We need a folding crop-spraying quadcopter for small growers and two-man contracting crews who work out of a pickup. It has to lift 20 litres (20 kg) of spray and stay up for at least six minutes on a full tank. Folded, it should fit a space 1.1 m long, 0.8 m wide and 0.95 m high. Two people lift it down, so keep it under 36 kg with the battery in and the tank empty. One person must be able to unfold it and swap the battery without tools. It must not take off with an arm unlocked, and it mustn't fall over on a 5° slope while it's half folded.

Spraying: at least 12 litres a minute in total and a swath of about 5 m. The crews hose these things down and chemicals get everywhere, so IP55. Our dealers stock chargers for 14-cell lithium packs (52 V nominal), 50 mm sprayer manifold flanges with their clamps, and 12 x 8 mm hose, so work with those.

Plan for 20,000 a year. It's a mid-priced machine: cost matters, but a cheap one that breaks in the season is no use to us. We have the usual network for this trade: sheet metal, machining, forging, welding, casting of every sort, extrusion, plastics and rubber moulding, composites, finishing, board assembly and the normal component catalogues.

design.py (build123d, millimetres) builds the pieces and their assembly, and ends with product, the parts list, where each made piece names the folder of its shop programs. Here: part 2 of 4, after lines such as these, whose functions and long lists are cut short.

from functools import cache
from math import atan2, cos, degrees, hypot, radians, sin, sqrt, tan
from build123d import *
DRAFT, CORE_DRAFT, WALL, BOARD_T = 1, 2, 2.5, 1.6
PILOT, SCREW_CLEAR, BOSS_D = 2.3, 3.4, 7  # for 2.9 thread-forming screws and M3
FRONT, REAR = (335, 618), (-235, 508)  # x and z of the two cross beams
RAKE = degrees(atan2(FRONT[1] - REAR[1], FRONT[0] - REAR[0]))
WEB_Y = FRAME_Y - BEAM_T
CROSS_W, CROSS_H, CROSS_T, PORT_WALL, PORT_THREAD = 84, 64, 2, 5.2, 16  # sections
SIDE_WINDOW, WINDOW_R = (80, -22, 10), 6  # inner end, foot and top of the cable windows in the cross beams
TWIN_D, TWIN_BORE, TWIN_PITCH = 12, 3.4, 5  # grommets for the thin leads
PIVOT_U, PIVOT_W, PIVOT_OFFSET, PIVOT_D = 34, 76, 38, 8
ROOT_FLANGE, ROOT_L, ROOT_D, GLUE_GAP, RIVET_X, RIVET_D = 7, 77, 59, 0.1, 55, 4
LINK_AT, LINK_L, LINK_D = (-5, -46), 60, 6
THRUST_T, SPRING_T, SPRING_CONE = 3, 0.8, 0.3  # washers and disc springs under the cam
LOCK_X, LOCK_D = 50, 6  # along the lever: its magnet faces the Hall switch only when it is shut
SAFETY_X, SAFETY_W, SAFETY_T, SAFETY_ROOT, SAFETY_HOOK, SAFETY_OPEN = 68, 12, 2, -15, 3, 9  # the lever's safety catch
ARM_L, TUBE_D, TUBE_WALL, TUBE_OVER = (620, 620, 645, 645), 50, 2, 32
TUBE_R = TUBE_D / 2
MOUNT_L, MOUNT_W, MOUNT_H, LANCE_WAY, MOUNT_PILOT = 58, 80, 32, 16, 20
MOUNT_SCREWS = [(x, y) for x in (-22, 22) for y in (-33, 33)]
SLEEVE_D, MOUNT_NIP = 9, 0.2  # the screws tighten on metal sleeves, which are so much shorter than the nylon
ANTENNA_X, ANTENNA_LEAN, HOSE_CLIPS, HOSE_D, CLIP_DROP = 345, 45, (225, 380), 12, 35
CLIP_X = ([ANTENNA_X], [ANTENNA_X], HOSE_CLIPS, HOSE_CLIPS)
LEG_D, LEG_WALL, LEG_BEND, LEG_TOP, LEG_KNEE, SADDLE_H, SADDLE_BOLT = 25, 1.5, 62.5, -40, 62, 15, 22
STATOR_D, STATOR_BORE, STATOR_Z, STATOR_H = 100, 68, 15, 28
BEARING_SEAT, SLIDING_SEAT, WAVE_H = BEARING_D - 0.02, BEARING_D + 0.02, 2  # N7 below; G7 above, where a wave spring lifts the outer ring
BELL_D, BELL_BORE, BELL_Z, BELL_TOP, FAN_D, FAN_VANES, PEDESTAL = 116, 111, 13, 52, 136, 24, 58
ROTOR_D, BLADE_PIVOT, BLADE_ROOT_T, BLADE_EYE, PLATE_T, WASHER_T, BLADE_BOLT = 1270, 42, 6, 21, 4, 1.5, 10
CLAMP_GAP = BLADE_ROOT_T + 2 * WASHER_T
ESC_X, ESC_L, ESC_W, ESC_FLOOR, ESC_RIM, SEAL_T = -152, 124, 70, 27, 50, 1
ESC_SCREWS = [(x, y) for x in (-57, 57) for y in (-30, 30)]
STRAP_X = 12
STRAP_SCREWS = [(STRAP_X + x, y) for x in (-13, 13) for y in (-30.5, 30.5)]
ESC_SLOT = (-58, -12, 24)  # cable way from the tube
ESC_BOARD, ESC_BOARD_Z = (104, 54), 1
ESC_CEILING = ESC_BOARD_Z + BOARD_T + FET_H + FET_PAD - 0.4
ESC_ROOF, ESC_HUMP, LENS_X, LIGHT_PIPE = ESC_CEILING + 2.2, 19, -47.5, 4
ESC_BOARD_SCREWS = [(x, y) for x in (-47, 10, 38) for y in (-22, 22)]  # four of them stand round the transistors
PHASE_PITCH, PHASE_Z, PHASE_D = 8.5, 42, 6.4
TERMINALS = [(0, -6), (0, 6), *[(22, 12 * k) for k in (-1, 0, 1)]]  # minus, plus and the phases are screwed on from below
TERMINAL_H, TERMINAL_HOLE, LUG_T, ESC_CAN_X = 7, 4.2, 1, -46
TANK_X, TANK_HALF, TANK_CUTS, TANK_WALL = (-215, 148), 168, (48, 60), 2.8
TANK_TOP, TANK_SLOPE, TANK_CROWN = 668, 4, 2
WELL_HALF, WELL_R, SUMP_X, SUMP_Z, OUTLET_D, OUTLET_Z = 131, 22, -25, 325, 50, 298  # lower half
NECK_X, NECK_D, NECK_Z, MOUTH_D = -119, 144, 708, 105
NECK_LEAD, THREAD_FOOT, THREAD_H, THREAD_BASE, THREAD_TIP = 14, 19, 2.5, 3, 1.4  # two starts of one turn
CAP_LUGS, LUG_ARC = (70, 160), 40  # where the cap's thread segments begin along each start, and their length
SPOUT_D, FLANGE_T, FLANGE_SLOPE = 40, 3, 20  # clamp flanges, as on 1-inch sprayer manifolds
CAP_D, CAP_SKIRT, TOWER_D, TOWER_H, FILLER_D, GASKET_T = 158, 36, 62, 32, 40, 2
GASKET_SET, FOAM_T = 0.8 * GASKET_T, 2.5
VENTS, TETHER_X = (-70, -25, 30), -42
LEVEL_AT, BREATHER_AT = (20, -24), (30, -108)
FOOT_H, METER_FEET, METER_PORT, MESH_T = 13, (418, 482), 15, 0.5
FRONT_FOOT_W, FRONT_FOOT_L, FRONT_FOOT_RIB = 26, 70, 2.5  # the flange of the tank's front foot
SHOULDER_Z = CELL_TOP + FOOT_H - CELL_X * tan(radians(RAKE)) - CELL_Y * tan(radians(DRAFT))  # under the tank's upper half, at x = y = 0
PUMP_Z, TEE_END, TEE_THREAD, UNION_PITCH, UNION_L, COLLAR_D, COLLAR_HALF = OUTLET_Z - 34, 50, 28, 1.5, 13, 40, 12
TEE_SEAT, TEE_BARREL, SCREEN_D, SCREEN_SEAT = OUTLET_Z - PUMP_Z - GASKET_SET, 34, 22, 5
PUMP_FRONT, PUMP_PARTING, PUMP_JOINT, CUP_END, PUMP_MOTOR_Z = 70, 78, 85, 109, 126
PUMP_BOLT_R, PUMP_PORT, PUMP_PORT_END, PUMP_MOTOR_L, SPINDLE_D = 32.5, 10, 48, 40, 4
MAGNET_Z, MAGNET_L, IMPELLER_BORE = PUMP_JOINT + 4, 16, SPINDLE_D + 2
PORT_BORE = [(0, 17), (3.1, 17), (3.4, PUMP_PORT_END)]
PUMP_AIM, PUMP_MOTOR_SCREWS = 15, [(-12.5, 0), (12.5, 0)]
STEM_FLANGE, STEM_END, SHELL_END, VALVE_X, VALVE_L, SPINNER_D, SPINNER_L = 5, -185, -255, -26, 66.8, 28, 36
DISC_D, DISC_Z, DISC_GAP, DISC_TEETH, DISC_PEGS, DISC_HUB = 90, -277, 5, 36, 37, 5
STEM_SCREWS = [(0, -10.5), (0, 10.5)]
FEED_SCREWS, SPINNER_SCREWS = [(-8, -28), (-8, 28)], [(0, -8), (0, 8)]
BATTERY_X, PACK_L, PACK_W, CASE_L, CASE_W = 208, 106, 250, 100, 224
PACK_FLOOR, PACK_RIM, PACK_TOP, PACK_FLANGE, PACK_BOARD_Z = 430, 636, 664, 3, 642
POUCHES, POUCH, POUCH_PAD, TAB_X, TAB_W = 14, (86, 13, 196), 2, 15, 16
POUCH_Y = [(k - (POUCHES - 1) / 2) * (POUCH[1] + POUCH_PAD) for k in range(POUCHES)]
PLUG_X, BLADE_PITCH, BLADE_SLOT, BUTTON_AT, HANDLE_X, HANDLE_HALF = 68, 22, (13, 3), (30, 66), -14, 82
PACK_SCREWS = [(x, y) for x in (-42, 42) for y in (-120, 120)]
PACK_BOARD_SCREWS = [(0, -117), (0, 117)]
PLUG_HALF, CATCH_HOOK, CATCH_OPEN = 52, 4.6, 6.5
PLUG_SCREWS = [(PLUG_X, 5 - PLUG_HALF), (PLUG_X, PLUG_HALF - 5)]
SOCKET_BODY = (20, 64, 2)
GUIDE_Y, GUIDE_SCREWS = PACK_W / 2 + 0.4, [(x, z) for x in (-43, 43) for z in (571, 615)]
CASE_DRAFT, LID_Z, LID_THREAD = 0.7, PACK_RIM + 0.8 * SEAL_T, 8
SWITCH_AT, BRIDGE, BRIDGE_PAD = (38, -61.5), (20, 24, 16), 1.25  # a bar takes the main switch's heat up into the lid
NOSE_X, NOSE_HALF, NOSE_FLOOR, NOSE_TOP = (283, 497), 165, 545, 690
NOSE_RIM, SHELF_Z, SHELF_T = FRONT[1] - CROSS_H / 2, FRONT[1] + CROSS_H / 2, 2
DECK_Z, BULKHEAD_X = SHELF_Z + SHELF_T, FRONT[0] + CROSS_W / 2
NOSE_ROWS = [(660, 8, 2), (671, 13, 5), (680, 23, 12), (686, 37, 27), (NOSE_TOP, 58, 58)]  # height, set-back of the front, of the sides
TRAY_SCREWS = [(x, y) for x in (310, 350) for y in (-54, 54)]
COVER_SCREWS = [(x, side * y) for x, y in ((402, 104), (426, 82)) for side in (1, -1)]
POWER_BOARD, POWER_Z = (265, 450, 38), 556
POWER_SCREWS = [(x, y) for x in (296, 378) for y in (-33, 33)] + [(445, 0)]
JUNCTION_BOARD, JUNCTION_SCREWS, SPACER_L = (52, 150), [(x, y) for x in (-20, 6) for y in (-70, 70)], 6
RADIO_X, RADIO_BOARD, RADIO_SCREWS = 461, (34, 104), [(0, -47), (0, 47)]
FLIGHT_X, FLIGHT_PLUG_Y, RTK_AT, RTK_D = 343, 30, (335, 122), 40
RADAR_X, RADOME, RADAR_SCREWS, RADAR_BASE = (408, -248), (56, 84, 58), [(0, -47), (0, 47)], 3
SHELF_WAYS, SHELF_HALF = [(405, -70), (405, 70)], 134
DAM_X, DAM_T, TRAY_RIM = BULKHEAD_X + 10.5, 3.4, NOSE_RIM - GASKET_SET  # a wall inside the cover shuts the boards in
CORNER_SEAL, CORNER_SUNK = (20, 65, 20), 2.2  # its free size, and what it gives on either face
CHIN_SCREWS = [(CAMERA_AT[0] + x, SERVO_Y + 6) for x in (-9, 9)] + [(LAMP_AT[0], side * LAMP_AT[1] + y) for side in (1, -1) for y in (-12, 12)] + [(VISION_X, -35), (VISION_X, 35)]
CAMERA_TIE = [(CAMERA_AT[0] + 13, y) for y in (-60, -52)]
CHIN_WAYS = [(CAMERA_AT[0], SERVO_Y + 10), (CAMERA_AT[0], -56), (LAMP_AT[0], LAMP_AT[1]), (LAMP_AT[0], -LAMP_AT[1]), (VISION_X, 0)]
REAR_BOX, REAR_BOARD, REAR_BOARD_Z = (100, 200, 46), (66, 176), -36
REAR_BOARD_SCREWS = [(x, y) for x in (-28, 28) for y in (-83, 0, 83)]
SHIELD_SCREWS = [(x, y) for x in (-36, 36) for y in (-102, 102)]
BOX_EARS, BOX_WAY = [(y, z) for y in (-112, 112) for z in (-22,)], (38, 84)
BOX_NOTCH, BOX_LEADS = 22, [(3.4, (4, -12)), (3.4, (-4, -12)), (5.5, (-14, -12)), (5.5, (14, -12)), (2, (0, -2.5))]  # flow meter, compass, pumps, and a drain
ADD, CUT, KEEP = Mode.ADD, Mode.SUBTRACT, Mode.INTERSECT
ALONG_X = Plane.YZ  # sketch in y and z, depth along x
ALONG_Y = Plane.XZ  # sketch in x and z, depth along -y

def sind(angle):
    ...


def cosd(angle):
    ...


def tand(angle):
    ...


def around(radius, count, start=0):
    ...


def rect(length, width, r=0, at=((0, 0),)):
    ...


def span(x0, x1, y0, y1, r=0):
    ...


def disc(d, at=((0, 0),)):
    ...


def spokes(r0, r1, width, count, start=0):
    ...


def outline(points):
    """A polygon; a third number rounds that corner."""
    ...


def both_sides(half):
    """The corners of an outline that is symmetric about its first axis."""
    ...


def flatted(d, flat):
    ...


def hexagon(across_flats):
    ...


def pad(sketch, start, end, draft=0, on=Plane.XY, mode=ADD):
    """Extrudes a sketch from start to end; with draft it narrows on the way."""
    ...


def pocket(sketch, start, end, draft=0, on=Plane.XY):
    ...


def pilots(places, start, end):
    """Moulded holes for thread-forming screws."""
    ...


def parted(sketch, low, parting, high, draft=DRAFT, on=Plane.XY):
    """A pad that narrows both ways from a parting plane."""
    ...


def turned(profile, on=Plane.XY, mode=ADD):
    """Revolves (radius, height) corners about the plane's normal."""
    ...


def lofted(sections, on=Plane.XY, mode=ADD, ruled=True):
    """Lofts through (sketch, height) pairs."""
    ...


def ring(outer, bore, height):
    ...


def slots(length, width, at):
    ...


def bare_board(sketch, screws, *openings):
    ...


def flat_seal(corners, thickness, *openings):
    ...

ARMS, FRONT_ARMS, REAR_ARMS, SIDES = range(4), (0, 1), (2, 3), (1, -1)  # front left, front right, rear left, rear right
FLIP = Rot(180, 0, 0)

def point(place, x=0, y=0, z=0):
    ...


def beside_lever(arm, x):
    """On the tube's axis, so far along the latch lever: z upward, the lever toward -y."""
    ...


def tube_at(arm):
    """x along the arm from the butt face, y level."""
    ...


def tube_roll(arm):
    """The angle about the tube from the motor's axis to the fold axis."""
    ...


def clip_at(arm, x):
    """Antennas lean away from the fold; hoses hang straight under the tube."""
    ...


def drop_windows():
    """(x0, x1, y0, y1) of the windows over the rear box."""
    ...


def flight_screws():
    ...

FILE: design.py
def grommet_outline(grow=0):
    return outline([(-16 - grow, ESC_RIM), (-14 - grow, PHASE_Z - 6 - grow, 3), (14 + grow, PHASE_Z - 6 - grow, 3), (16 + grow, ESC_RIM)])


def make_lead_grommet():
    wall = ESC_L / 2
    with BuildPart() as part:
        pad(grommet_outline(), wall - 3, wall + 0.1, on=ALONG_X)
        pad(grommet_outline(2), wall + 0.1, wall + 2, on=ALONG_X)
        pocket(disc(PHASE_D, [(k * PHASE_PITCH, PHASE_Z) for k in (-1, 0, 1)]), wall - 3, wall + 2, on=ALONG_X)
    return part.part


def make_controller_strap():
    with BuildPart() as part:
        pad(disc(TUBE_D + 2 * WALL), -ESC_L, ESC_L, on=ALONG_X)
        pad(rect(ESC_L, ESC_W + 2), 0, -3.5)
        pad(rect(38, ESC_W, 4, [(STRAP_X, 0)]), 0, -TUBE_D, DRAFT, mode=KEEP)
        pocket(disc(TUBE_D), -ESC_L, ESC_L, on=ALONG_X)
        pocket(disc(SCREW_CLEAR, STRAP_SCREWS), 0, -4)
        pocket(rect(11, 44, 5, [(STRAP_X, 0)]), -TUBE_R - WALL, 0, DRAFT)
    return part.part


def make_controller_seal():
    with BuildPart() as part:
        pad(rect(ESC_L, ESC_W, 6), 0, SEAL_T)
        pocket(outline(seal_window()), 0, SEAL_T)
        pocket(disc(SCREW_CLEAR, ESC_SCREWS), 0, SEAL_T)
    return part.part


def seal_window():
    x, y = ESC_L / 2 - 4, ESC_W / 2 - 4
    return both_sides([(-x, y - 8), (8 - x, y), (x - 8, y), (x, y - 8)])


def controller_lid_casting():
    board_top = ESC_BOARD_Z + BOARD_T
    x, y = ESC_L / 2 - 2.5, ESC_W / 2 - 2.5
    with BuildPart() as part:
        pad(rect(ESC_L, ESC_W, 6), 0, 3, 3)
        pad(outline(both_sides([(-x, y - 10, 3), (10 - x, y, 3), (x - 10, y, 3), (x, y - 10, 3)])), 3, ESC_ROOF, 3)
        pad(span(-54, -2, -27, 27, 8), ESC_ROOF, ESC_HUMP, 8)  # hump over the capacitors
        with BuildPart():  # cross fins, with sloping shoulders
            pad(rect(2.4, ESC_W, at=[(3 + 5.5 * k, 0) for k in range(9)]), ESC_ROOF, ESC_HUMP, 2.5)
            pad(outline([(-30, ESC_ROOF), (30, ESC_ROOF), (26, ESC_HUMP - 0.5, 5), (-26, ESC_HUMP - 0.5, 5)]), 0, ESC_L, on=ALONG_X, mode=KEEP)
        pocket(span(-27, -8, -16, 16, 2), ESC_HUMP, ESC_HUMP - 0.4, 20)  # label recess
        pocket(outline(both_sides([(-56, 22, 2), (-50, 29, 2), (50, 29, 2), (56, 22, 2)])), 0, ESC_CEILING, 5)
        pocket(span(-51.5, -4.5, -24.5, 24.5, 6), ESC_CEILING, ESC_HUMP - WALL, 6)
        pocket(disc(3.7, ESC_SCREWS), 3, 0, 4)
        for bx, by in ESC_BOARD_SCREWS:
            parted(disc(8, [(bx, by)]), board_top, 5, 13, 3) if bx > 0 else pad(disc(8, [(bx, by)]), 17, board_top, 3)
    return part.part


def make_controller_lid():
    with BuildPart() as part:
        add(controller_lid_casting())
        pocket(disc(3, ESC_BOARD_SCREWS), 0, ESC_BOARD_Z + BOARD_T + 6)
        pocket(disc(LIGHT_PIPE + 0.2, [(LENS_X, 0)]), ESC_HUMP, ESC_HUMP - WALL)
    return part.part


def make_status_lens():
    """Glued on the lid's hump; its stem brings up the light of the board's diode."""
    with BuildPart() as part:
        pad(span(-4, 16, -20, 20, 5), 0, 3, 20)
        pad(disc(LIGHT_PIPE), 0, -13, DRAFT)
    return part.part


def make_controller_board():
    return bare_board(rect(*ESC_BOARD, 5), ESC_BOARD_SCREWS, disc(TERMINAL_HOLE, TERMINALS))


# ---------------------------------------------------------------- tank
def tank_roof(side=1):
    return Plane((0, 0, TANK_TOP), z_dir=(-tand(TANK_SLOPE), side * tand(TANK_CROWN), 1))


def on_roof(x, y):
    return Plane((x, y, TANK_TOP + x * tand(TANK_SLOPE) - abs(y) * tand(TANK_CROWN)), z_dir=tank_roof(1 if y > 0 else -1).z_dir).location


def tank_back(z):
    """x of the well's rear wall."""
    return -163 + (570 - z) * tand(RAKE)


def tank_body(inset):
    """The tank's outside, or the room so far inside it. It parts at y = 0."""
    (rear, front), (rear_cut, front_cut), lean = TANK_X, TANK_CUTS, tand(DRAFT)
    shoulder = Plane((0, 0, SHOULDER_Z), z_dir=(tand(RAKE), lean, -1)).offset(-inset)
    roof = tank_roof().offset(-inset)
    well = [((tank_back(570), 0, 570), (-1, lean, -tand(RAKE))), ((102, 0, 600), (1, lean, -lean)), ((0, WELL_HALF, 600), (0, 1, -lean)), ((0, 0, SUMP_Z), (0, lean, -1)),
            ((SUMP_X - 48, 0, SUMP_Z), (-1, lean, -1)), ((SUMP_X + 48, 0, SUMP_Z), (0.8, lean, -1)), ((0, 48, SUMP_Z), (0, 0.75, -1))]
    with BuildPart() as lower:
        pad(span(-200, 120, -20, 150), 300, 760)
        for origin, normal in well:
            split(bisect_by=Plane(origin, z_dir=normal).offset(-WELL_R), keep=Keep.BOTTOM)
        offset(amount=WELL_R - inset)
        split(bisect_by=shoulder, keep=Keep.TOP)
    with BuildPart() as part:
        with BuildSketch(Plane.XY.offset(500)):
            add(outline([(rear - 80 * lean, -80), (front + 80 * lean, -80), (front - 2, TANK_HALF - front_cut, 40), (front - front_cut, TANK_HALF, 40),
                         (rear + rear_cut, TANK_HALF, 40), (rear + 2, TANK_HALF - rear_cut, 40)]))
            if inset:
                offset(amount=-inset)
        extrude(amount=250)
        for plane, radius in ((roof, 20), (shoulder, 10)):
            split(bisect_by=plane, keep=Keep.BOTTOM)
            fillet([edge for edge in part.faces().filter_by(plane)[0].edges() if edge.center().Y > -70], radius - inset)
        add(lower.part)
        fillet(part.faces().filter_by(shoulder)[0].inner_wires()[0].edges(), 6 + inset)
        neck = NECK_D / 2 - THREAD_H - inset
        turned([(0, TANK_TOP - 30), (neck, TANK_TOP - 30), (neck, NECK_Z - inset, 3.5 - inset / 2), (0, NECK_Z - inset)], Plane((NECK_X, 0, 0)))
        fillet(part.faces().filter_by(roof)[0].inner_wires()[0].edges(), 4.5 + inset)
        split(bisect_by=Plane.XZ, keep=Keep.BOTTOM)
        mirror(about=Plane.XZ)
        outlet, knee = SPOUT_D / 2 - inset, 0.32 * inset
        foot = [(outlet + 0.7, OUTLET_Z + inset), (outlet, OUTLET_Z + inset + 1.5)] if inset else [(r, OUTLET_Z + z) for r, z in clamp_flange(outlet)]
        turned([(0, OUTLET_Z + inset), *foot, (outlet, SUMP_Z - 3 + knee, 4 + inset), (outlet + 7, SUMP_Z + 7 + knee), (0, SUMP_Z + 7 + knee)], Plane((SUMP_X, 0, 0)))
    return part.part


def clamp_flange(neck):
    """(radius, height) from the sealing face to a neck of that radius."""
    return [(OUTLET_D / 2, 0), (OUTLET_D / 2, FLANGE_T), (neck, FLANGE_T + (OUTLET_D / 2 - neck) * tand(FLANGE_SLOPE))]


def thread_ridges(root, crest, foot, start=0, arc=360):
    """A stretch of both starts of the filler thread, which begin at the height foot."""
    back, z = root + (0.6 if root > crest else -0.6), foot + NECK_LEAD * start / 360
    with BuildPart() as part:
        with BuildSketch(Plane((0, 0, z), (1, 0, 0), (0, -1, 0))):
            add(outline(both_sides([(back, THREAD_BASE / 2), (root, THREAD_BASE / 2), (crest, THREAD_TIP / 2)])))
        sweep(path=Edge.make_helix(NECK_LEAD, NECK_LEAD * arc / 360, root, (0, 0, z)), is_frenet=True)
    return [Rot(0, 0, start + turn) * part.part for turn in (90, 270)]


def tank_outside():
    with BuildPart() as part:
        add(tank_body(0))
        with Locations((NECK_X, 0, NECK_Z)):
            add(thread_ridges(NECK_D / 2 - THREAD_H, NECK_D / 2, -THREAD_FOOT))
    return part.part


def make_tank():
    """Only moulded faces and cut holes fit anything: the blown wall varies from place to place."""
    with BuildPart() as part:
        add(tank_outside())
        add(tank_body(TANK_WALL), mode=CUT)
        pocket(disc(MOUTH_D, [(NECK_X, 0)]), NECK_Z + 1, NECK_Z - 5)
        pocket(disc(25, [(SUMP_X, 0)]), OUTLET_Z - 1, OUTLET_Z + 5)
        for place, d in ((LEVEL_AT, 22), (BREATHER_AT, 12)):
            pocket(disc(d), 1, -5, on=Plane(on_roof(*place)))
    return part.part


def core_size(d, pitch):
    return d - pitch


def foot_boss():
    """Holds the insert, and ends above the weld face."""
    return [(0, 9), (2.5, 9), (2.5, 8), (3, 8), (3, 0), (6.5, 0), (7, FOOT_H + 4), (0, FOOT_H + 4)]


def make_tank_foot():
    """Welded to the tank, to give a screw a level seat."""
    face = Plane((0, 0, FOOT_H), (cosd(RAKE), 0, sind(RAKE)), (-sind(RAKE), 0, cosd(RAKE)))
    with BuildPart() as part:
        pad(disc(22), FOOT_H + 4, 0, DRAFT)
        split(bisect_by=face.offset(-WALL), keep=Keep.TOP)
        turned(foot_boss())
        split(bisect_by=face, keep=Keep.BOTTOM)
    return part.part


def over_ledge(height):
    """The room above a face that lies so far over the tank's front ledge, which is raked and rises to both sides with the draft."""
    reach = 2 * FRONT_FOOT_L
    rise = height + reach * tand(DRAFT) * cosd(RAKE)
    with BuildPart() as part:
        pad(outline([(-reach, rise), (0, height), (reach, rise), (reach, reach), (-reach, reach)]), -reach, reach, on=Plane((0, 0, FOOT_H), (0, 1, 0), (cosd(RAKE), 0, sind(RAKE))))
    return part.part


def make_front_tank_foot():
    """Carries half of the load, which its ribbed flange spreads along the tank's ledge."""
    rib = FRONT_FOOT_RIB / 2
    with BuildPart() as part:
        pad(rect(FRONT_FOOT_W, FRONT_FOOT_L, 12), FOOT_H + 4, 0, DRAFT)
        add(over_ledge(-WALL), mode=Mode.INTERSECT)
        lofted([(span(0.2 - rib, rib - 0.2, 5, 6), 2), (span(-rib, rib, 5, FRONT_FOOT_L / 2 - 1), FOOT_H - 1)])
        mirror(about=Plane.XZ)
        turned(foot_boss())
        add(over_ledge(0), mode=CUT)
    return part.part


def cap_windows():
    """The mould reaches the thread segments through these"""
    root = NECK_D / 2 - THREAD_H
    sectors = [outline([(0, 0), *[(CAP_D * cosd(a), CAP_D * sind(a)) for a in (start + turn - 1, start + turn + LUG_ARC + 1)]]) for start in CAP_LUGS for turn in (90, 270)]
    return (disc(NECK_D + 2) - disc(2 * root - 0.2)) & (sectors[0] + sectors[1:])


def lug_foot():
    """The height at which the cap's thread bears under the neck's."""
    flank = (THREAD_BASE - THREAD_TIP) / 2 / THREAD_H
    return -GASKET_SET - THREAD_FOOT - (THREAD_BASE + THREAD_TIP) / 2 + 0.5 * flank - 0.02


def make_tank_cap():
    """From the face that presses the gasket. It comes off in less than a turn."""
    neck, tower, liner = NECK_D / 2, TOWER_D / 2, NECK_D / 2 - 5.2
    with BuildPart() as part:
        turned([(neck + 0.9, -CAP_SKIRT), (CAP_D / 2, -CAP_SKIRT), (CAP_D / 2, 2.5 - CAP_SKIRT), (neck + 3.6, 3 - CAP_SKIRT), (neck + 3, 3, 3), (tower + 1.5, 3, 3), (tower, TOWER_H, 4), (FILLER_D / 2, TOWER_H),
                (FILLER_D / 2, TOWER_H - 3), (tower - 2.8, TOWER_H - 3, 1.5), (tower - 1.4, 0, 5), (liner, 0), (liner, -1.4), (neck + 0.5, -1.4)])
        pad(spokes(neck + 1.5, CAP_D / 2 - 0.2, 2.6, 16), 2 - CAP_SKIRT, -2, DRAFT)  # grip ribs
        pad(spokes(tower - 1, tower + 2.2, 3, 8, 22.5), 3, TOWER_H - 5, DRAFT)
        pad(disc(9, [(TETHER_X, 0)]), 3, 10, CORE_DRAFT)
        pocket(rect(2.4, 6.4, 0.6, [(TETHER_X, 0)]), 10, 3, DRAFT)  # takes the plug's tether
        pad(rect(14, 12, 4, [(0, -CAP_D / 2 - 3.5)]) - rect(9, 5, 2, [(0, -CAP_D / 2 - 4.5)]), -CAP_SKIRT, 2.4 - CAP_SKIRT)  # lanyard eye
        pocket(cap_windows(), 3, -CAP_SKIRT, 0.5)
        for start in CAP_LUGS:
            add(thread_ridges(neck + 0.5, neck + 0.5 - THREAD_H, lug_foot(), start, LUG_ARC))
        pocket(disc(5, vent_places()), 0, 3)
        pocket(disc(2, [(x + u, y + v) for x, y in vent_places() for u, v in around(5.3, 3)]), 0, 3)  # air holes under the umbrellas
    return part.part


def vent_places():
    return [(47 * cosd(turn), 47 * sind(turn)) for turn in VENTS]


def make_filler_plug():
    r = FILLER_D / 2
    with BuildPart() as part:
        pad(outline(both_sides([(-27, 27, 25), (14, 27, 25), (46, 9, 7)])), 0, 3)
        turned([(r - 2.6, 0), (r + 0.2, 0), (r + 0.2, -3), (r + 0.8, -3.6), (r + 0.8, -4.5), (r - 0.8, -9), (r - 2.2, -9)])
        pad(rect(1.6, 14, 0.7, [(x, 0) for x in (30, 34, 38)]), 3, 4)
        pad(span(TETHER_X - 1.6, -26, -3.6, 3.6), 0, 1.5)  # tether, bent square
        pad(rect(3.2, 7.2, 1, [(TETHER_X, 0)]), 0, 4 - TOWER_H, DRAFT)
    return part.part


def make_cap_gasket():
    """Closed-cell, so that a hand squeezes it by a third."""
    return ring(NECK_D - 10, MOUTH_D + 13, FOAM_T)


def make_outlet_gasket():
    return ring(OUTLET_D, SPOUT_D, GASKET_T)


def make_union_gasket():
    return ring(TEE_THREAD - 0.4, 20, GASKET_T)


# ---------------------------------------------------------------- pumps
def tee_bore():
    """The strainer's room, with a spigot at the top that centres it."""
    bore, r, floor = TEE_BARREL / 2 - 3, SCREEN_D / 2 - MESH_T - 0.1, TEE_SEAT - 2
    return revolved([(0, -TEE_SEAT), (bore + 0.6, -TEE_SEAT), (bore, floor), (r, floor), (r - 0.1, floor - SCREEN_SEAT), (r - 1.5, floor - SCREEN_SEAT), (r - 1.7, TEE_SEAT), (0, TEE_SEAT)])


def tee_moulding():
    """About the pumps' axis. Its upper flange is clamped to the tank at any angle; the strainer comes out through the lower one."""
    seat, r, waist = TEE_SEAT, TEE_THREAD / 2, TEE_END - UNION_L
    with BuildPart() as part:
        turned(both_sides([(0, TEE_END), (r + 0.2, TEE_END), (r + 0.2, waist + 0.2), (r - 1.2, waist - 1.2)]), ALONG_Y)
        turned(both_sides([(0, seat), *[(radius, seat - z) for radius, z in clamp_flange(TEE_BARREL / 2)]]))
        turned(both_sides([(0, TEE_END), (10.6, TEE_END), (10, 0)]), ALONG_Y, CUT)
        add(tee_bore(), mode=CUT)
    return part.part


def make_outlet_tee():
    with BuildPart() as part:
        add(tee_moulding())
        for side in SIDES:
            pocket(disc(TEE_THREAD + 2) - disc(TEE_THREAD), side * TEE_END, side * (TEE_END - UNION_L - 1), on=ALONG_Y)
    return part.part


def make_drain_cap():
    """From its sealing face outward. Its spigot centres the strainer, and its sump gathers the dirt."""
    r, flange = SCREEN_D / 2 - MESH_T - 0.1, clamp_flange(SPOUT_D / 2)
    return revolved([(0, 16), (r - 1, 16, 2), (r, FLANGE_T, 1), (SPOUT_D / 2 - 2, FLANGE_T), *flange[::-1], (r, 0), (r - 0.1, -SCREEN_SEAT), (r - 2, -SCREEN_SEAT), (r - 3.5, 13.5, 1), (0, 13.5)])


def collar_moulding():
    core = core_size(TEE_THREAD, UNION_PITCH) / 2
    with BuildPart() as part:
        parted(disc(TEE_THREAD + 6), -COLLAR_HALF, 0, COLLAR_HALF)
        parted(spokes(TEE_THREAD / 2 + 1, COLLAR_D / 2, 2.2, 16), 1 - COLLAR_HALF, 0, COLLAR_HALF - 1)
        turned(both_sides([(0, COLLAR_HALF), (core + 0.1, COLLAR_HALF), (core - 0.1, 0)]), mode=CUT)
    return part.part


def make_union_collar():
    """A right-hand and a left-hand thread draw pump and tee together."""
    with BuildPart() as part:
        add(collar_moulding())
        pocket(disc(TEE_THREAD), -COLLAR_HALF, COLLAR_HALF)
        pocket(disc(TEE_THREAD + 0.6), -2, 2)  # relief between the threads
    return part.part


def pump_bolts():
    return around(PUMP_BOLT_R, 4, 45)


def pump_flange():
    half = PUMP_BOLT_R * cosd(45) + 5.5
    return rect(2 * half, 2 * half, 6)


def casing_moulding():
    start, r, port = TEE_END + GASKET_SET, TEE_THREAD / 2, Plane((0, PUMP_PORT, PUMP_PARTING), z_dir=(1, 0, 0))
    with BuildPart() as part:
        turned([(0, start), (r + 0.15, start), (r + 0.4, PUMP_FRONT, 1), (25.1, PUMP_FRONT, 3), (25.6, PUMP_PARTING), (25.4, PUMP_JOINT), (0, PUMP_JOINT)])
        parted(disc(BOSS_D, pump_bolts()), PUMP_FRONT + 2, PUMP_PARTING, PUMP_JOINT)
        parted(spokes(24, PUMP_BOLT_R, 3, 4, 45), PUMP_FRONT + 3, PUMP_PARTING, PUMP_JOINT)
        turned([(0, 15), (6, 15), (6, PUMP_PORT_END - 13), (4.6, PUMP_PORT_END - 13), (4.6, PUMP_PORT_END - 5), (5.2, PUMP_PORT_END - 5), (4.3, PUMP_PORT_END), (0, PUMP_PORT_END)], port)  # for 12 x 8 hose
        turned([(0, start), (10.6, start), (10.3, PUMP_FRONT + 1), (8, PUMP_FRONT + 1), (8, PUMP_FRONT + 3), (22.1, PUMP_FRONT + 3, 1),
                (22.2, PUMP_JOINT - 2.8), (22.97, PUMP_JOINT - 2.8), (23, PUMP_JOINT - 0.6), (23.4, PUMP_JOINT), (0, PUMP_JOINT)], mode=CUT)  # the step shuts the O-ring in
        turned([*PORT_BORE, (0, PUMP_PORT_END)], port, CUT)
        parted(spokes(0, 9, 2, 3) + disc(7) - disc(3.1), PUMP_FRONT + 1, PUMP_FRONT + 2, PUMP_FRONT + 3)  # holds the spindle's front end
        pilots(pump_bolts(), PUMP_JOINT, PUMP_JOINT - 11)
    return part.part


def make_pump_casing():
    with BuildPart() as part:
        add(casing_moulding())
        pocket(disc(TEE_THREAD + 2) - disc(TEE_THREAD), TEE_END, TEE_END + GASKET_SET + UNION_L + 3)
    return part.part


def make_pump_cup():
    """Closed can between the wet impeller and the dry magnet ring."""
    z, pin = PUMP_JOINT, SPINDLE_D / 2 - 0.02
    with BuildPart() as part:
        pad(pump_flange(), z, z + 3)
        turned([(0, z - 2.6), (21.4, z - 2.6), (21.4, z + 3), (13.7, z + 3), (13.4, CUP_END, 2), (4.4, CUP_END), (4.3, CUP_END + 6), (0, CUP_END + 6)])
        turned([(0, z - 3), (19.4, z - 3), (19.2, z), (12.2, z, 0.5), (11.9, CUP_END - 2, 0.5), (pin, CUP_END - 2), (pin, CUP_END + 4), (0, CUP_END + 4)], mode=CUT)
        pocket(disc(SCREW_CLEAR, pump_bolts()), z, z + 3)
    return part.part


def make_impeller_magnet():
    with BuildPart() as part:
        pad(disc(22) - flatted(10, 4), MAGNET_Z, MAGNET_Z + MAGNET_L)
    return part.part


def impeller_moulding():
    """Moulded through its magnet, which drives it by a flat."""
    back, core, head = PUMP_JOINT - 3.4, IMPELLER_BORE / 2 - 0.3, CUP_END - 2.3
    with BuildPart() as part:
        turned([(core + 0.15, PUMP_FRONT + 7), (4.8, PUMP_FRONT + 7), (5.2, back - 2, 1), (20, back - 2), (20, back), (5.6, back), (5.6, MAGNET_Z), (6, MAGNET_Z + 1), (6, head), (core + 0.15, head), (core, MAGNET_Z + 2)])
        pad(spokes(7, 19.8, 1.6, 6, 30), back - 2, PUMP_FRONT + 3.6, DRAFT)
        add(make_impeller_magnet(), mode=CUT)
    return part.part


def make_impeller():
    with BuildPart() as part:
        add(impeller_moulding())
        pocket(disc(IMPELLER_BORE), PUMP_FRONT, CUP_END)
    return part.part


def make_pump_sleeve():
    z = PUMP_JOINT + 3
    with BuildPart() as part:
        pad(pump_flange(), z, z + 3)
        turned([(0, z), (24, z), (23.3, PUMP_MOTOR_Z, 3), (0, PUMP_MOTOR_Z)])
        turned([(0, z), (21.5, z), (20.8, PUMP_MOTOR_Z - WALL, 1), (4, PUMP_MOTOR_Z - WALL), (4, PUMP_MOTOR_Z), (0, PUMP_MOTOR_Z)], mode=CUT)
        pocket(disc(SCREW_CLEAR, pump_bolts() + PUMP_MOTOR_SCREWS), z, PUMP_MOTOR_Z)
    return part.part


# ---------------------------------------------------------------- lances
def make_lance_stem():
    top = -MOUNT_H
    with BuildPart() as part:
        pad(rect(MOUNT_L, MOUNT_W, 7), top, top - STEM_FLANGE, DRAFT)
        pocket(disc(SLEEVE_D + 0.4, MOUNT_SCREWS), top, top - STEM_FLANGE, DRAFT)
        turned([(0, top), (23, top), (22, top - 40), (18, top - 60), (16.5, STEM_END, 2), (0, STEM_END)])
        turned([(0, top), (20.5, top), (19.5, top - 40), (15.5, top - 60), (14, STEM_END + 3, 1), (5.5, STEM_END + 3), (5.5, STEM_END), (0, STEM_END)], mode=CUT)
        pad(rect(BOSS_D, 8.5, 3, [(x, 1.07 * y) for x, y in STEM_SCREWS]), STEM_END + 3, STEM_END + 13, DRAFT)
        pilots(STEM_SCREWS, STEM_END, STEM_END + 11)
    return part.part


def shell_outline(inset):
    return span(VALVE_X - 16 + inset, 26 - inset, inset - 25, 25 - inset, 22 - inset)


def make_atomizer_shell():
    roof = STEM_END - 3
    with BuildPart() as part:
        pad(shell_outline(0), SHELL_END, STEM_END, 0.7)
        fillet(part.edges().group_by(Axis.Z)[-1], 5)
        pocket(shell_outline(WALL), SHELL_END, roof, 0.7)
        pad(rect(BOSS_D, 8, 2, [(x, 0.98 * y) for x, y in FEED_SCREWS]), SHELL_END, SHELL_END + 13, DRAFT)
        pilots(FEED_SCREWS, SHELL_END, SHELL_END + 11)
        pocket(disc(SCREW_CLEAR, STEM_SCREWS), roof, STEM_END)
        pocket(disc(11), roof, STEM_END)
        pocket(disc(HOSE_D + 1, [(VALVE_X, 0)]), roof, STEM_END)
    return part.part


def make_feed_piece():
    """Carries the motor, and leads the liquid past the shaft onto the lower disc."""
    under, valve = SHELL_END - 3, Plane((VALVE_X, 0, 0))
    with BuildPart() as part:
        pad(shell_outline(0) + rect(10, 66, 4, [(FEED_SCREWS[0][0], 0)]), SHELL_END, under)
        turned([(0, SHELL_END + 10), (4.4, SHELL_END + 10), (4.52, SHELL_END), (4.52, under), (4.2, DISC_Z + 3), (0, DISC_Z + 3)], valve)
        turned([(0, SHELL_END + 10), (2.9, SHELL_END + 10), (2.6, SHELL_END), (2.9, DISC_Z + 3), (0, DISC_Z + 3)], valve, CUT)
        turned([(12, under), (14, under), (13.8, under - 10), (12.2, under - 10)])  # splash skirt
        pocket(disc(6), SHELL_END, under)
        pocket(disc(SCREW_CLEAR, FEED_SCREWS + SPINNER_SCREWS), SHELL_END, under)
    return part.part


def toothed_rim():
    return outline([p for pair in zip(around(DISC_D / 2, DISC_TEETH, -1), around(DISC_D / 2, DISC_TEETH, 1), around(DISC_D / 2 - 2.5, DISC_TEETH, 180 / DISC_TEETH)) for p in pair])


def make_lower_disc():
    with BuildPart() as part:
        pad(toothed_rim(), 0, -2)
        pad(spokes(32, 41.5, 1.4, 12, 15), 0, 2.8)  # the grooves between these spread the liquid
        pad(disc(5, around(DISC_PEGS, 4)), 0, DISC_GAP, DRAFT)
        pad(disc(3.04, around(DISC_PEGS, 4)), DISC_GAP, DISC_GAP + 2)
        pad(disc(10), 0, DISC_HUB, DRAFT)
        pocket(flatted(5.04, 2.02), -2, DISC_HUB)
    return part.part


def make_upper_disc():
    with BuildPart() as part:
        pad(toothed_rim(), 0, 2)
        pocket(disc(64), 0, 2)
        pocket(disc(3, around(DISC_PEGS, 4)), 0, 2)
    return part.part


# ---------------------------------------------------------------- battery
def make_battery_case():
    with BuildPart() as part:
        pad(rect(CASE_L, CASE_W, 6), PACK_RIM, PACK_FLOOR, CASE_DRAFT)
        fillet(part.edges().group_by(Axis.Z)[0], 3)
        pad(rect(PACK_L, PACK_W, 9), PACK_RIM, PACK_RIM - PACK_FLANGE)
        pocket(rect(CASE_L - 2 * WALL, CASE_W - 2 * WALL, 3.5), PACK_RIM, PACK_FLOOR + WALL, CASE_DRAFT)
        pad(disc(BOSS_D, PACK_BOARD_SCREWS), PACK_RIM, PACK_BOARD_Z, DRAFT)
        pilots(PACK_BOARD_SCREWS, PACK_BOARD_Z, PACK_RIM - PACK_FLANGE)
        pocket(disc(SCREW_CLEAR, PACK_SCREWS), PACK_RIM, PACK_RIM - PACK_FLANGE)
    return part.part


def lid_corners(inset):
    x, y = PACK_L / 2 - inset, PACK_W / 2 - inset
    return both_sides([(-x, y, 9 - inset), (x, y, 9 - inset), (x, PLUG_HALF - inset, 4 + inset), (PLUG_X + 14.5 - inset, PLUG_HALF - inset, 6 - inset)])


def handle_screws():
    return [(HANDLE_X, side * HANDLE_HALF) for side in SIDES]


def battery_lid_casting():
    """It is also the heat sink of the pack's switch."""
    with BuildPart() as part:
        pad(outline(lid_corners(0)), LID_Z, PACK_TOP, DRAFT)
        fillet(part.edges().group_by(Axis.Z)[-1], 1)
        pocket(outline(lid_corners(1.8)), LID_Z, PACK_TOP - WALL, CORE_DRAFT)
        pad(rect(8.6, 8.6, 2, PACK_SCREWS + PLUG_SCREWS), PACK_TOP - WALL, LID_Z, CORE_DRAFT)
        pad(rect(BRIDGE[0] + 5, BRIDGE[1] + 5, 3, [SWITCH_AT]) - rect(BRIDGE[0] + 1, BRIDGE[1] + 1, 1, [SWITCH_AT]), PACK_TOP - WALL, PACK_TOP - WALL - 4, CORE_DRAFT)  # locates the heat bridge
        pocket(disc(4.5, handle_screws()), PACK_TOP, PACK_TOP - WALL)
        pocket(disc(16, [BUTTON_AT]), PACK_TOP, PACK_TOP - WALL)
    return part.part


def make_battery_lid():
    with BuildPart() as part:
        add(battery_lid_casting())
        pocket(disc(3, PACK_SCREWS + PLUG_SCREWS), LID_Z, LID_Z + LID_THREAD)
    return part.part


def battery_seal_window():
    x, y = CASE_L / 2 - 2, PACK_W / 2 - 4
    return both_sides([(-x, y - 7, 2), (12 - x, y - 7, 2), (12 - x, y, 2), (x - 12, y, 2), (x - 12, y - 7, 2), (x, y - 7, 2), (x, PLUG_HALF - 11, 4), (PLUG_X + 11.3, PLUG_HALF - 11, 2)])


def make_battery_seal():
    return flat_seal(lid_corners(0), SEAL_T, outline(battery_seal_window()), disc(SCREW_CLEAR, PACK_SCREWS + PLUG_SCREWS))


def make_heat_bridge():
    return block(*BRIDGE)


def make_battery_handle():
    end, half = HANDLE_HALF + 7, 11
    with BuildPart() as part:
        arch = [(0, end), (13, end, 6), (36, end - 22, 12), (36, 22 - end, 12), (13, -end, 6), (0, -end), (0, 14 - end), (10, 14 - end, 4), (25, 31 - end, 8), (25, end - 31, 8), (10, end - 14, 4), (0, end - 14)]
        parted(outline([(p[1], p[0], *p[2:]) for p in arch]), -half, 0, half, 0.5, ALONG_X)
        for side in SIDES:
            pocket(rect(38, 5.6, 2, [(y, 30.5) for y in (-41, 0, 41)]), side * half, side * 1.2, DRAFT, ALONG_X)
            for flank in SIDES:
                pocket(outline([(flank * y, z, 1.2) for y, z in ((end - 13, 12.5), (end - 4, 12.5), (end - 24, 32.8), (end - 28.5, 26.5))]), side * half, side * 1.2, DRAFT, ALONG_X)
            pocket(rect(9.6, 7, 1.5, [(y, 6.2) for _, y in handle_screws()]), side * half, side * 4.2, DRAFT, ALONG_X)
        pocket(disc(3.4, [(0, y) for _, y in handle_screws()]), 0, 11.2)
    return part.part


def make_pouch_pad():
    with BuildPart() as part:
        pad(rect(POUCH[0] - 4, POUCH[2] - 6, 3), 0, POUCH_PAD)
    return part.part


def tab_places():
    return [(x, y) for y in POUCH_Y for x in (-TAB_X, TAB_X)]


def blade_slots(x):
    return slots(*BLADE_SLOT, [(x, -BLADE_PITCH), (x, BLADE_PITCH)])


def battery_board_outline():
    return both_sides([(-35, 121.5, 2), (35, 121.5, 2), (35, 112, 2), (49, 112, 2), (49, 36, 3), (PLUG_X + 11, 36, 3)])


def make_battery_board():
    return bare_board(outline(battery_board_outline()), PACK_BOARD_SCREWS, slots(TAB_W + 2, 1, tab_places()), blade_slots(PLUG_X))

def make_battery_guide():
    """A ledge, and rails that funnel the case to within 0.5 mm before the blades meet. The arm wires pass behind it."""
    face, back, ledge, half = -GUIDE_Y, -GUIDE_Y - WALL, PACK_RIM - PACK_FLANGE, PACK_L / 2 + 0.4
    snug = [(CASE_L / 2 + 0.05 - (PACK_RIM - z) * tand(CASE_DRAFT), z) for z in (566, ledge - 13)]
    track = [*snug, (half, ledge - 3), (half, ledge + 15)]
    rail = [*track, (half + 1.4, ledge + 20), (half + WALL, ledge + 20), *[(x + WALL, z) for x, z in track[-2::-1]]]
    with BuildPart() as part:
        pad(span(-half - 3, half + 3, 560, PACK_TOP - 6, 4), face, back, on=ALONG_Y)
        for side in SIDES:
            pad(outline([(side * x, z) for x, z in rail]), face, face + 26, 0.5, ALONG_Y)
        pad(rect(14, 3, 1, [(x, ledge - 1.5) for x in (-27, 27)]), face, face + 11, 0.5, ALONG_Y)
        pad(rect(2.2, 66, 1, [(x, ledge - 34) for x in (-27, 27)]), face, face + 13.2, 0.5, ALONG_Y)
        pad(disc(9, GUIDE_SCREWS), back, -WEB_Y, 0.5, ALONG_Y)
        pocket(disc(3.6, GUIDE_SCREWS), -WEB_Y, back, 0.6, ALONG_Y)
    return part.part


def make_latching_guide():
    """Carries the pack's one catch: one hand bends it back while the other lifts the handle."""
    face, back, hook = -GUIDE_Y, -GUIDE_Y - WALL, GUIDE_Y - CATCH_HOOK
    with BuildPart() as part:
        add(make_battery_guide())
        pocket(rect(3, 80, 1.4, [(side * 15.5, PACK_RIM + 23) for side in SIDES]), face, back, on=ALONG_Y)
        pad(span(-14, 14, PACK_RIM, PACK_TOP + 18, 5), face, back, on=ALONG_Y)
        pad(outline([(GUIDE_Y, PACK_TOP + 0.4), (hook, PACK_TOP + 0.4), (hook, PACK_TOP + 1.4), (GUIDE_Y, PACK_TOP + 12)]), -12, 12, on=ALONG_X)
    return part.part


# ---------------------------------------------------------------- nose
def nose_corners(front, sides, inset):
    tip, half = NOSE_X[1] - front - inset, NOSE_HALF - sides - inset
    return [(424 - 0.55 * front - 0.4 * inset, half, 45 - inset), (tip, 66 - 0.3 * sides - 0.3 * inset, 60 - inset)]


def cover_body(inset):
    """The cover's outside, or the room so far inside it."""
    def plan(front, sides, rear):
        return outline(both_sides([(NOSE_X[0] + rear + inset, NOSE_HALF - sides - inset, 12 - inset), *nose_corners(front, sides, inset)]))

    crown = [(plan(front, sides, 2 + 0.2 * sides), z - inset * min(1, k / 3)) for k, (z, front, sides) in enumerate(NOSE_ROWS)]
    with BuildPart() as part:
        lofted([(plan(0, 0, 0), NOSE_RIM), crown[0]])
        lofted(crown, ruled=False)
    return part.part


def cover_bay():
    """The flight computer and the radome stand in it."""
    return outline(both_sides([(NOSE_X[0] - 10, 66), (FLIGHT_X + 39, 66, 6), (FLIGHT_X + 39, 45, 3), (RADAR_X[0] + 31, 45, 12)]))


def hinge_notch():
    return outline([(270, NOSE_RIM - 1), (DAM_X + 0.5, NOSE_RIM - 1), (DAM_X - 1, 665, 8), (270, 665)])


def dam_corners(rear, front, reach):
    """A strip along the cover's inner wall, which goes round the front of the radar."""
    def edge(ahead):
        x, half = DAM_X + ahead, 55 + ahead
        return both_sides([(x, reach), (x, half, 8 - ahead), (RADAR_X[0] + 31.5 + ahead, half, 12 + ahead)])

    return edge(rear) + edge(front)[::-1]


def make_nose_cover():
    with BuildPart() as part:
        add(cover_body(0))
        with BuildPart(mode=CUT):
            add(cover_body(WALL))
            for x, y in COVER_SCREWS:
                turned([(0, DECK_Z), (6, DECK_Z), (7, NOSE_TOP), (0, NOSE_TOP)], Plane((x, y, 0)), CUT)
            with BuildPart(mode=CUT):
                pad(outline(dam_corners(0, DAM_T, NOSE_HALF + 5)), NOSE_TOP, NOSE_RIM - 1, 0.5)
                pocket(span(*NOSE_X, -SHELF_HALF - 1, SHELF_HALF + 1), NOSE_RIM - 1, DECK_Z + GASKET_SET, 0.5)
        pocket(disc(9.4, COVER_SCREWS), NOSE_TOP + 1, DECK_Z + WALL, 1.5)
        pocket(disc(SCREW_CLEAR, COVER_SCREWS), DECK_Z + WALL, DECK_Z)
        pocket(hinge_notch(), -200, 200, on=ALONG_Y)
        pocket(cover_bay(), DECK_Z, NOSE_TOP + 1, CORE_DRAFT)
        pocket(disc(RTK_D + 4, [(RTK_AT[0], side * RTK_AT[1]) for side in SIDES]), 670, NOSE_TOP + 1, CORE_DRAFT)
    return part.part


def deck_seal_corners():
    return dam_corners(-1.5, DAM_T + 1.5, SHELF_HALF + 0.5)


def make_deck_seal():
    return flat_seal(deck_seal_corners(), FOAM_T)


def make_corner_seal():
    """Between the front beam and the cover's inner wall."""
    return block(*CORNER_SEAL)


def tray_corners(inset):
    """Its rim lies under the battery socket, the front beam and the cover."""
    tongue, step, wing, dam = 46 - inset, BULKHEAD_X - 7 + inset, SHELF_HALF - inset, DAM_X + 0.5 + inset
    return both_sides([(BATTERY_X + 52 + inset, tongue, 7 - inset), (step, tongue, 4 + inset), (step, wing, 7 - inset), (dam, wing, 4 + inset), (dam, NOSE_HALF - inset, 7 - inset), *nose_corners(0, 0, inset)])


def rim_seal_windows():
    (length, width, r), x = SOCKET_BODY, BATTERY_X + PLUG_X
    return [tray_corners(6)[2:-2], both_sides([(x - length / 2, width / 2, r), (x + length / 2, width / 2, r)])]


def make_rim_seal():
    return flat_seal(tray_corners(0), FOAM_T, *map(outline, rim_seal_windows()))


def make_nose_tray():
    floor = NOSE_FLOOR + WALL
    with BuildPart() as part:
        pad(outline(tray_corners(0)), TRAY_RIM, NOSE_FLOOR, 3)
        fillet(part.edges().group_by(Axis.Z)[0], 3)
        pad(span(300, 360, -62, 62, 6), TRAY_RIM, TRAY_RIM - 3)
        pad(disc(9, TRAY_SCREWS), TRAY_RIM, NOSE_RIM)  # these set the seal's squeeze
        pocket(outline(tray_corners(WALL)), TRAY_RIM, floor, 3)
        pad(disc(BOSS_D, POWER_SCREWS) + disc(4, [(BATTERY_X + PLUG_X, y) for _, y in POWER_SCREWS[:2]]), floor, POWER_Z, DRAFT)
        pilots(POWER_SCREWS, POWER_Z, floor - 0.5)
        for d, places in ((4.5, TRAY_SCREWS), (SCREW_CLEAR, CHIN_SCREWS + CAMERA_TIE), (10, CHIN_WAYS), (TWIN_D, CHIN_WAYS[1:2])):
            pocket(disc(d, places), NOSE_FLOOR, NOSE_RIM)
    return part.part


def shelf_outline():
    return both_sides([(FRONT[0] - 41, SHELF_HALF, 5), (405, SHELF_HALF, 20), (472, 52, 12)])


def shelf_holes():
    """(diameter, places)"""
    return [(SCREW_CLEAR, flight_screws()), (25, [(FLIGHT_X, FLIGHT_PLUG_Y)]), (10.5, [(RTK_AT[0], side * RTK_AT[1]) for side in SIDES]), (16, SHELF_WAYS + [(RADAR_X[0], 0)]),
            (PILOT, COVER_SCREWS + [(RADAR_X[0] + x, y) for x, y in RADAR_SCREWS] + [(RADIO_X + x, y) for x, y in RADIO_SCREWS])]


def make_avionics_shelf():
    with BuildPart() as part:
        pad(outline(shelf_outline()), 0, SHELF_T)
        for d, places in shelf_holes():
            pocket(disc(d, places), 0, SHELF_T)
    return part.part


def radar_foot():
    return outline(both_sides([(-28, 42, 6), (-7, 53, 4), (7, 53, 4), (28, 42, 6)]))


def make_radome():
    length, width, height = RADOME
    with BuildPart() as part:
        pad(rect(length - 1, width - 1, 11), 0, height, CORE_DRAFT)
        fillet(part.edges().group_by(Axis.Z)[-1], 7)
        pad(radar_foot(), 0, WALL)
        with BuildPart(mode=CUT) as room:
            pad(rect(length - 5, width - 5, 9), 0, height - 2, CORE_DRAFT)
            fillet(room.edges().group_by(Axis.Z)[-1], 5)
        pocket(disc(SCREW_CLEAR, RADAR_SCREWS), 0, WALL)
    return part.part


def lens_notch():
    return outline([(-10, -11), (10, -11), (9.5, 10, 9), (-9.5, 10, 9)])


def make_camera_cradle():
    """About the tilt axis (z), open away from the servo; the lens looks along x."""
    with BuildPart() as part:
        pad(rect(34.6, 34.6, 6), -10, 20, 0.5)
        pocket(rect(30.4, 30.4, 4), -10, 17.5, 0.5)
        pocket(lens_notch(), 13, 20, on=ALONG_X)
        pocket(disc(SCREW_CLEAR, around(6, 2)), 17.5, 20)
    return part.part


def power_board_outline():
    return both_sides([(POWER_BOARD[0], POWER_BOARD[2], 3), (POWER_BOARD[1], POWER_BOARD[2], 3)])


def make_power_board():
    return bare_board(outline(power_board_outline()), POWER_SCREWS, blade_slots(BATTERY_X + PLUG_X))


def make_flight_board():
    return bare_board(rect(*ESC_BOARD, 5), ESC_BOARD_SCREWS)


def make_junction_board():
    return bare_board(rect(*JUNCTION_BOARD, 3), JUNCTION_SCREWS)


def make_radio_board():
    return bare_board(rect(*RADIO_BOARD, 3), RADIO_SCREWS)


def make_spray_board():
    return bare_board(rect(*REAR_BOARD, 3), REAR_BOARD_SCREWS)


# ---------------------------------------------------------------- rear box
REAR_BOX_AT = Pos(REAR[0] - CROSS_W / 2 + 2, 0, REAR[1] - CROSS_H / 2 - GASKET_SET) * Rot(0, -DRAFT, 0) * Plane((0, 0, -REAR_BOX[0] / 2), (0, 0, -1), (-1, 0, 0)).location


def box_ears_at():
    """Under the ears, z down."""
    return [Pos(*point(REAR_BOX_AT, -REAR_BOX[0] / 2, y, z)[:2], REAR[1] - CROSS_H / 2 - GASKET_SET - 3.3) * FLIP for y, z in BOX_EARS]


def drop_corners(lap):
    """Round a window between the rear beam and the box, from the beam's middle."""
    x0, x1, y0, y1 = drop_windows()[0]
    return both_sides([(x, (y1 - y0) / 2 + lap, WINDOW_R + lap) for x in (x0 - lap, x1 + lap)])


def make_drop_seal():
    return flat_seal(drop_corners(5), FOAM_T, outline(drop_corners(0)))


def box_notch(grow=0):
    """The cable way from the tank, in the box's lower wall."""
    half = BOX_NOTCH + grow
    return outline([(-half, 0), (1 - half, -half, 3), (half - 1, -half, 3), (half, 0)])


def make_rear_box():
    height, width, depth = REAR_BOX
    top, rim = -height / 2, 2 - CROSS_W / 2
    with BuildPart() as part:
        pad(rect(height, width, 8), 0, -depth, DRAFT)
        pad(span(top, top + 3.9, -120, 120), 0, -34, DRAFT)  # ears, which stand off the beam by the squeezed seals
        pad(rect(2 * GASKET_SET, 15, at=[(top, y) for y, _ in BOX_EARS]), 0, -33, DRAFT)
        pad(rect(BOSS_D, 9, 3, [(x, y * 0.99) for x, y in SHIELD_SCREWS]), 0, -13, DRAFT)
        pocket(rect(height - 2 * WALL, width - 2 * WALL, 5.5), 0, WALL - depth, DRAFT)
        pad(disc(BOSS_D, REAR_BOARD_SCREWS), WALL - depth, REAR_BOARD_Z, DRAFT)
        pilots(REAR_BOARD_SCREWS, REAR_BOARD_Z, 1.5 - depth)
        pilots(SHIELD_SCREWS, 0, -11.5)
        pocket(box_notch(), height / 2 - 5, height / 2, on=ALONG_X)
        pocket(disc(4.5, BOX_EARS), top - 2, top + 5, on=ALONG_X)
        for x0, x1, y0, y1 in drop_windows():
            pocket(span(y0, y1, rim - x1, rim - x0, WINDOW_R), top, top + 5, DRAFT, ALONG_X)
    return part.part


def make_box_grommet():
    """Slides into its notch with its flange outside the wall and two nibs inside."""
    wall = REAR_BOX[0] / 2
    with BuildPart() as part:
        pad(box_notch(0.2), wall - 3, wall, on=ALONG_X)
        pad(box_notch(2), wall, wall + 2, on=ALONG_X)
        pad(rect(4, 7, 1, [(side * (BOX_NOTCH - 1), -8) for side in SIDES]), wall - 4.5, wall - 3, on=ALONG_X)
        for d, at in BOX_LEADS:
            pocket(disc(d, [at]), wall - 3, wall + 2, on=ALONG_X)
    return part.part


def shield_seal_corners(inset):
    x, y = REAR_BOX[0] / 2 - inset, REAR_BOX[1] / 2 - 1 - inset
    return both_sides([(-x, y, 7 - inset), (x, y, 7 - inset)])


def make_shield_seal():
    return flat_seal(shield_seal_corners(0), FOAM_T, outline(shield_seal_corners(5)))


def make_rear_shield():
    height, width, _ = REAR_BOX
    with BuildPart() as part:
        pad(rect(height, width + 12, 8), 0, WALL)
        pad(rect(height - 4, width - 4, 14), WALL, 9, 35)
        pocket(rect(height - 7, width - 7, 12.5), 0, 9 - WALL, 35)
        pad(disc(6, SHIELD_SCREWS), 0, -GASKET_SET)  # these set the seal's squeeze
        pocket(disc(SCREW_CLEAR, SHIELD_SCREWS), -GASKET_SET, WALL)
    return part.part


# ---------------------------------------------------------------- standard parts
@cache
def socket_screw(d, length):
    """ISO 4762"""
    head, key = {3: (5.5, 2.5), 4: (7, 3), 5: (8.5, 4), 6: (10, 5), 8: (13, 6)}[d]
    with BuildPart() as part:
        turned([(0, -length), (0.4 * d, -length), (d / 2, 0.1 * d - length), (d / 2, 0), (head / 2, 0), (head / 2, 0.9 * d), (0.45 * head, d), (0, d)])
        pocket(hexagon(key), d, 0.45 * d)
    return part.part


@cache
def button_screw(d, length):
    """ISO 7380"""
    head, key = {3: (5.7, 2), 4: (7.6, 2.5), 6: (10.5, 4)}[d]
    with BuildPart() as part:
        turned([(0, -length), (d / 2, -length), (d / 2, 0), (head / 2, 0), (0.47 * head, 0.2 * d), (0.36 * head, 0.4 * d), (0.24 * head, 0.55 * d), (0, 0.55 * d)])
        pocket(hexagon(key), 0.55 * d, 0.2 * d)
    return part.part


@cache
def tapping_screw(d, length):
    with BuildPart() as part:
        turned([(0, -length), (0.1 * d, -length), (d / 2, 0.8 * d - length), (d / 2, 0), (0.95 * d, 0), (0.95 * d, 0.48 * d), (0.62 * d, 0.83 * d), (0, 0.83 * d)])
        pocket(spokes(0, 0.45 * d, 0.2 * d, 4), 0.83 * d, 0.4 * d)
    return part.part


@cache
def lock_nut(d):
    """ISO 10511"""
    flats, metal, height = {4: (7, 3.2, 5), 5: (8, 4.7, 6.2), 8: (13, 6.8, 9.2)}[d]
    with BuildPart() as part:
        pad(hexagon(flats), 0, metal)
        pad(disc(0.94 * flats), metal, height, 20)
        pocket(disc(d), 0, height)
    return part.part


def make_blind_rivet():
    return revolved([(0.9, -9), (RIVET_D / 2, -9), (2.9, -7.5), (2.9, -5.95), (RIVET_D / 2, -5.95), (RIVET_D / 2, 0), (4, 0), (3, 1.2), (0.9, 1.2)])


def make_swing_bolt():
    """DIN 444, about its eye."""
    with BuildPart() as part:
        pad(disc(14), -3.5, 3.5)
        pad(disc(LINK_D), 0, LINK_L, on=ALONG_X)
        pocket(disc(LINK_D + 0.1), -4, 4)
    return part.part


def make_disc_spring():
    """DIN 2093, 18 x 6.2 x 0.8, as pressed: its free cone is 0.7 high."""
    return revolved([(3.1, 0), (9, SPRING_CONE), (9, SPRING_CONE + SPRING_T), (3.1, SPRING_T)])


def make_wave_spring():
    """Free height 3.5; it preloads both bearings with 90 N."""
    return ring(31.4, 26.5, WAVE_H)


def make_pivot_bolt():
    r = PIVOT_D / 2
    with BuildPart() as part:
        turned([(0, 8), (6, 8), (6.5, 7.5), (6.5, 0), (r - 0.01, 0), (r - 0.01, -76), (r, -76), (r, -89.4), (r - 0.6, -90), (0, -90)])
        pocket(hexagon(6), 8, 3.6)
    return part.part


def make_insert():
    """Knurled brass insert, M5 x 8, moulded in."""
    return revolved([(2.5, 0), (3, 0), (3, -8), (2.5, -8)])


def o_ring(bore, cord):
    with BuildPart() as part:
        Torus((bore + cord) / 2, cord / 2)
    return part.part


def barbed_neck(r, wall):
    return [(r, 0), (r, -wall - 0.1), (r + 0.5, -wall - 0.1), (r, -wall - 2.5)]


def make_hoop_plug():
    bore = LEG_D / 2 - LEG_WALL + 0.04
    return revolved([(0, 3), (LEG_D / 2, 3, 2), (LEG_D / 2, 0), (bore, 0), (bore, -10), (bore - 1, -11), (bore - 2, -11), (bore - 2, 0), (0, 0)])


def make_power_button():
    return revolved([(0, 3), (6, 3), (6, 2), (9, 2), (10, 0), *barbed_neck(8, WALL), (8, -8), (0, -8)])


def make_blade_bolt():
    """Its shoulder ends inside the upper plate, so the lock nut sets the washers' drag on the blade."""
    shoulder = 2 * PLATE_T + CLAMP_GAP - 1
    with BuildPart() as part:
        turned([(0, 4), (7.5, 4), (8, 3.5), (8, 0), (BLADE_BOLT / 2, 0), (BLADE_BOLT / 2, -shoulder), (4, -shoulder), (4, -shoulder - 13), (0, -shoulder - 13)])
        pocket(hexagon(5), 4, 1)
    return part.part


# ---------------------------------------------------------------- bought units
def arm_tube(arm):
    """Roll-wrapped carbon, trimmed and drilled by its supplier."""
    (x0, x1, width), under = ESC_SLOT, Plane(tube_at(arm).inverse() * clip_at(arm, 0))
    with BuildPart() as part:
        pad(disc(TUBE_D), ROOT_FLANGE, ARM_L[arm] + TUBE_OVER, on=ALONG_X)
        pocket(disc(TUBE_D - 2 * TUBE_WALL), 0, ARM_L[arm] + TUBE_OVER, on=ALONG_X)
        pocket(span(ARM_L[arm] + ESC_X + x0, ARM_L[arm] + ESC_X + x1, -width / 2, width / 2, 8), 0, TUBE_D)
        pocket(disc(RIVET_D, [(RIVET_X, 0)]), -TUBE_D, TUBE_D, on=Plane(Rot(tube_roll(arm), 0, 0)))
        pocket(disc(MOUNT_PILOT + 0.05, [(ARM_L[arm], 0)]), -TUBE_D, TUBE_D)
        pocket(disc(5.8, [(x, 0) for x in CLIP_X[arm]]), 0, -TUBE_D, on=under)
        for d, x in ((LOCK_D + 0.1, LOCK_X), (5.8, SAFETY_X)):
            pocket(disc(d), 0, TUBE_D, on=Plane(tube_at(arm).inverse() * beside_lever(arm, x) * ALONG_Y.location))
        if arm in FRONT_ARMS:
            pocket(rect(24, 7, 3, [(ANTENNA_X - 50, 0)]), 0, -TUBE_D, on=under)
    return part.part


def make_stator():
    """36 wound teeth."""
    low, high = STATOR_Z, STATOR_Z + STATOR_H
    with BuildPart() as part:
        pad(disc(STATOR_BORE + 8) + spokes(STATOR_BORE / 2 + 1, STATOR_D / 2 - 0.1, 5, 36), low, high)
        pad(spokes(STATOR_BORE / 2 + 4.5, STATOR_D / 2 - 2, 6.2, 36), low - 3.5, high + 3.5)
        pocket(disc(STATOR_BORE), low, high)
    return part.part


def make_magnet_ring():
    """42 magnets in a steel yoke."""
    with BuildPart() as part:
        pad(disc(BELL_BORE - 0.06) - disc(BELL_BORE - 4) + spokes(STATOR_D / 2 + 0.6, BELL_BORE / 2 - 1.5, 6.2, 42), STATOR_Z, STATOR_Z + STATOR_H)
    return part.part


def block(length, width, height, r=0):
    with BuildPart() as part:
        pad(rect(length, width, r), 0, height)
    return part.part


def make_link_antenna():
    with BuildPart() as part:
        pad(disc(HOSE_D), -9, 22, on=ALONG_X)
        turned([(0, 0), (5.5, 0), (4, -52, 3), (0, -52)], Plane((15, 0, 0)))
    return part.part


def make_lock_sensor():
    """Its stem and lead pass through the tube's wall."""
    return revolved([(0, 8), (6, 8, 1), (6, 0), (LOCK_D / 2, 0), (LOCK_D / 2, -6), (0, -6)])
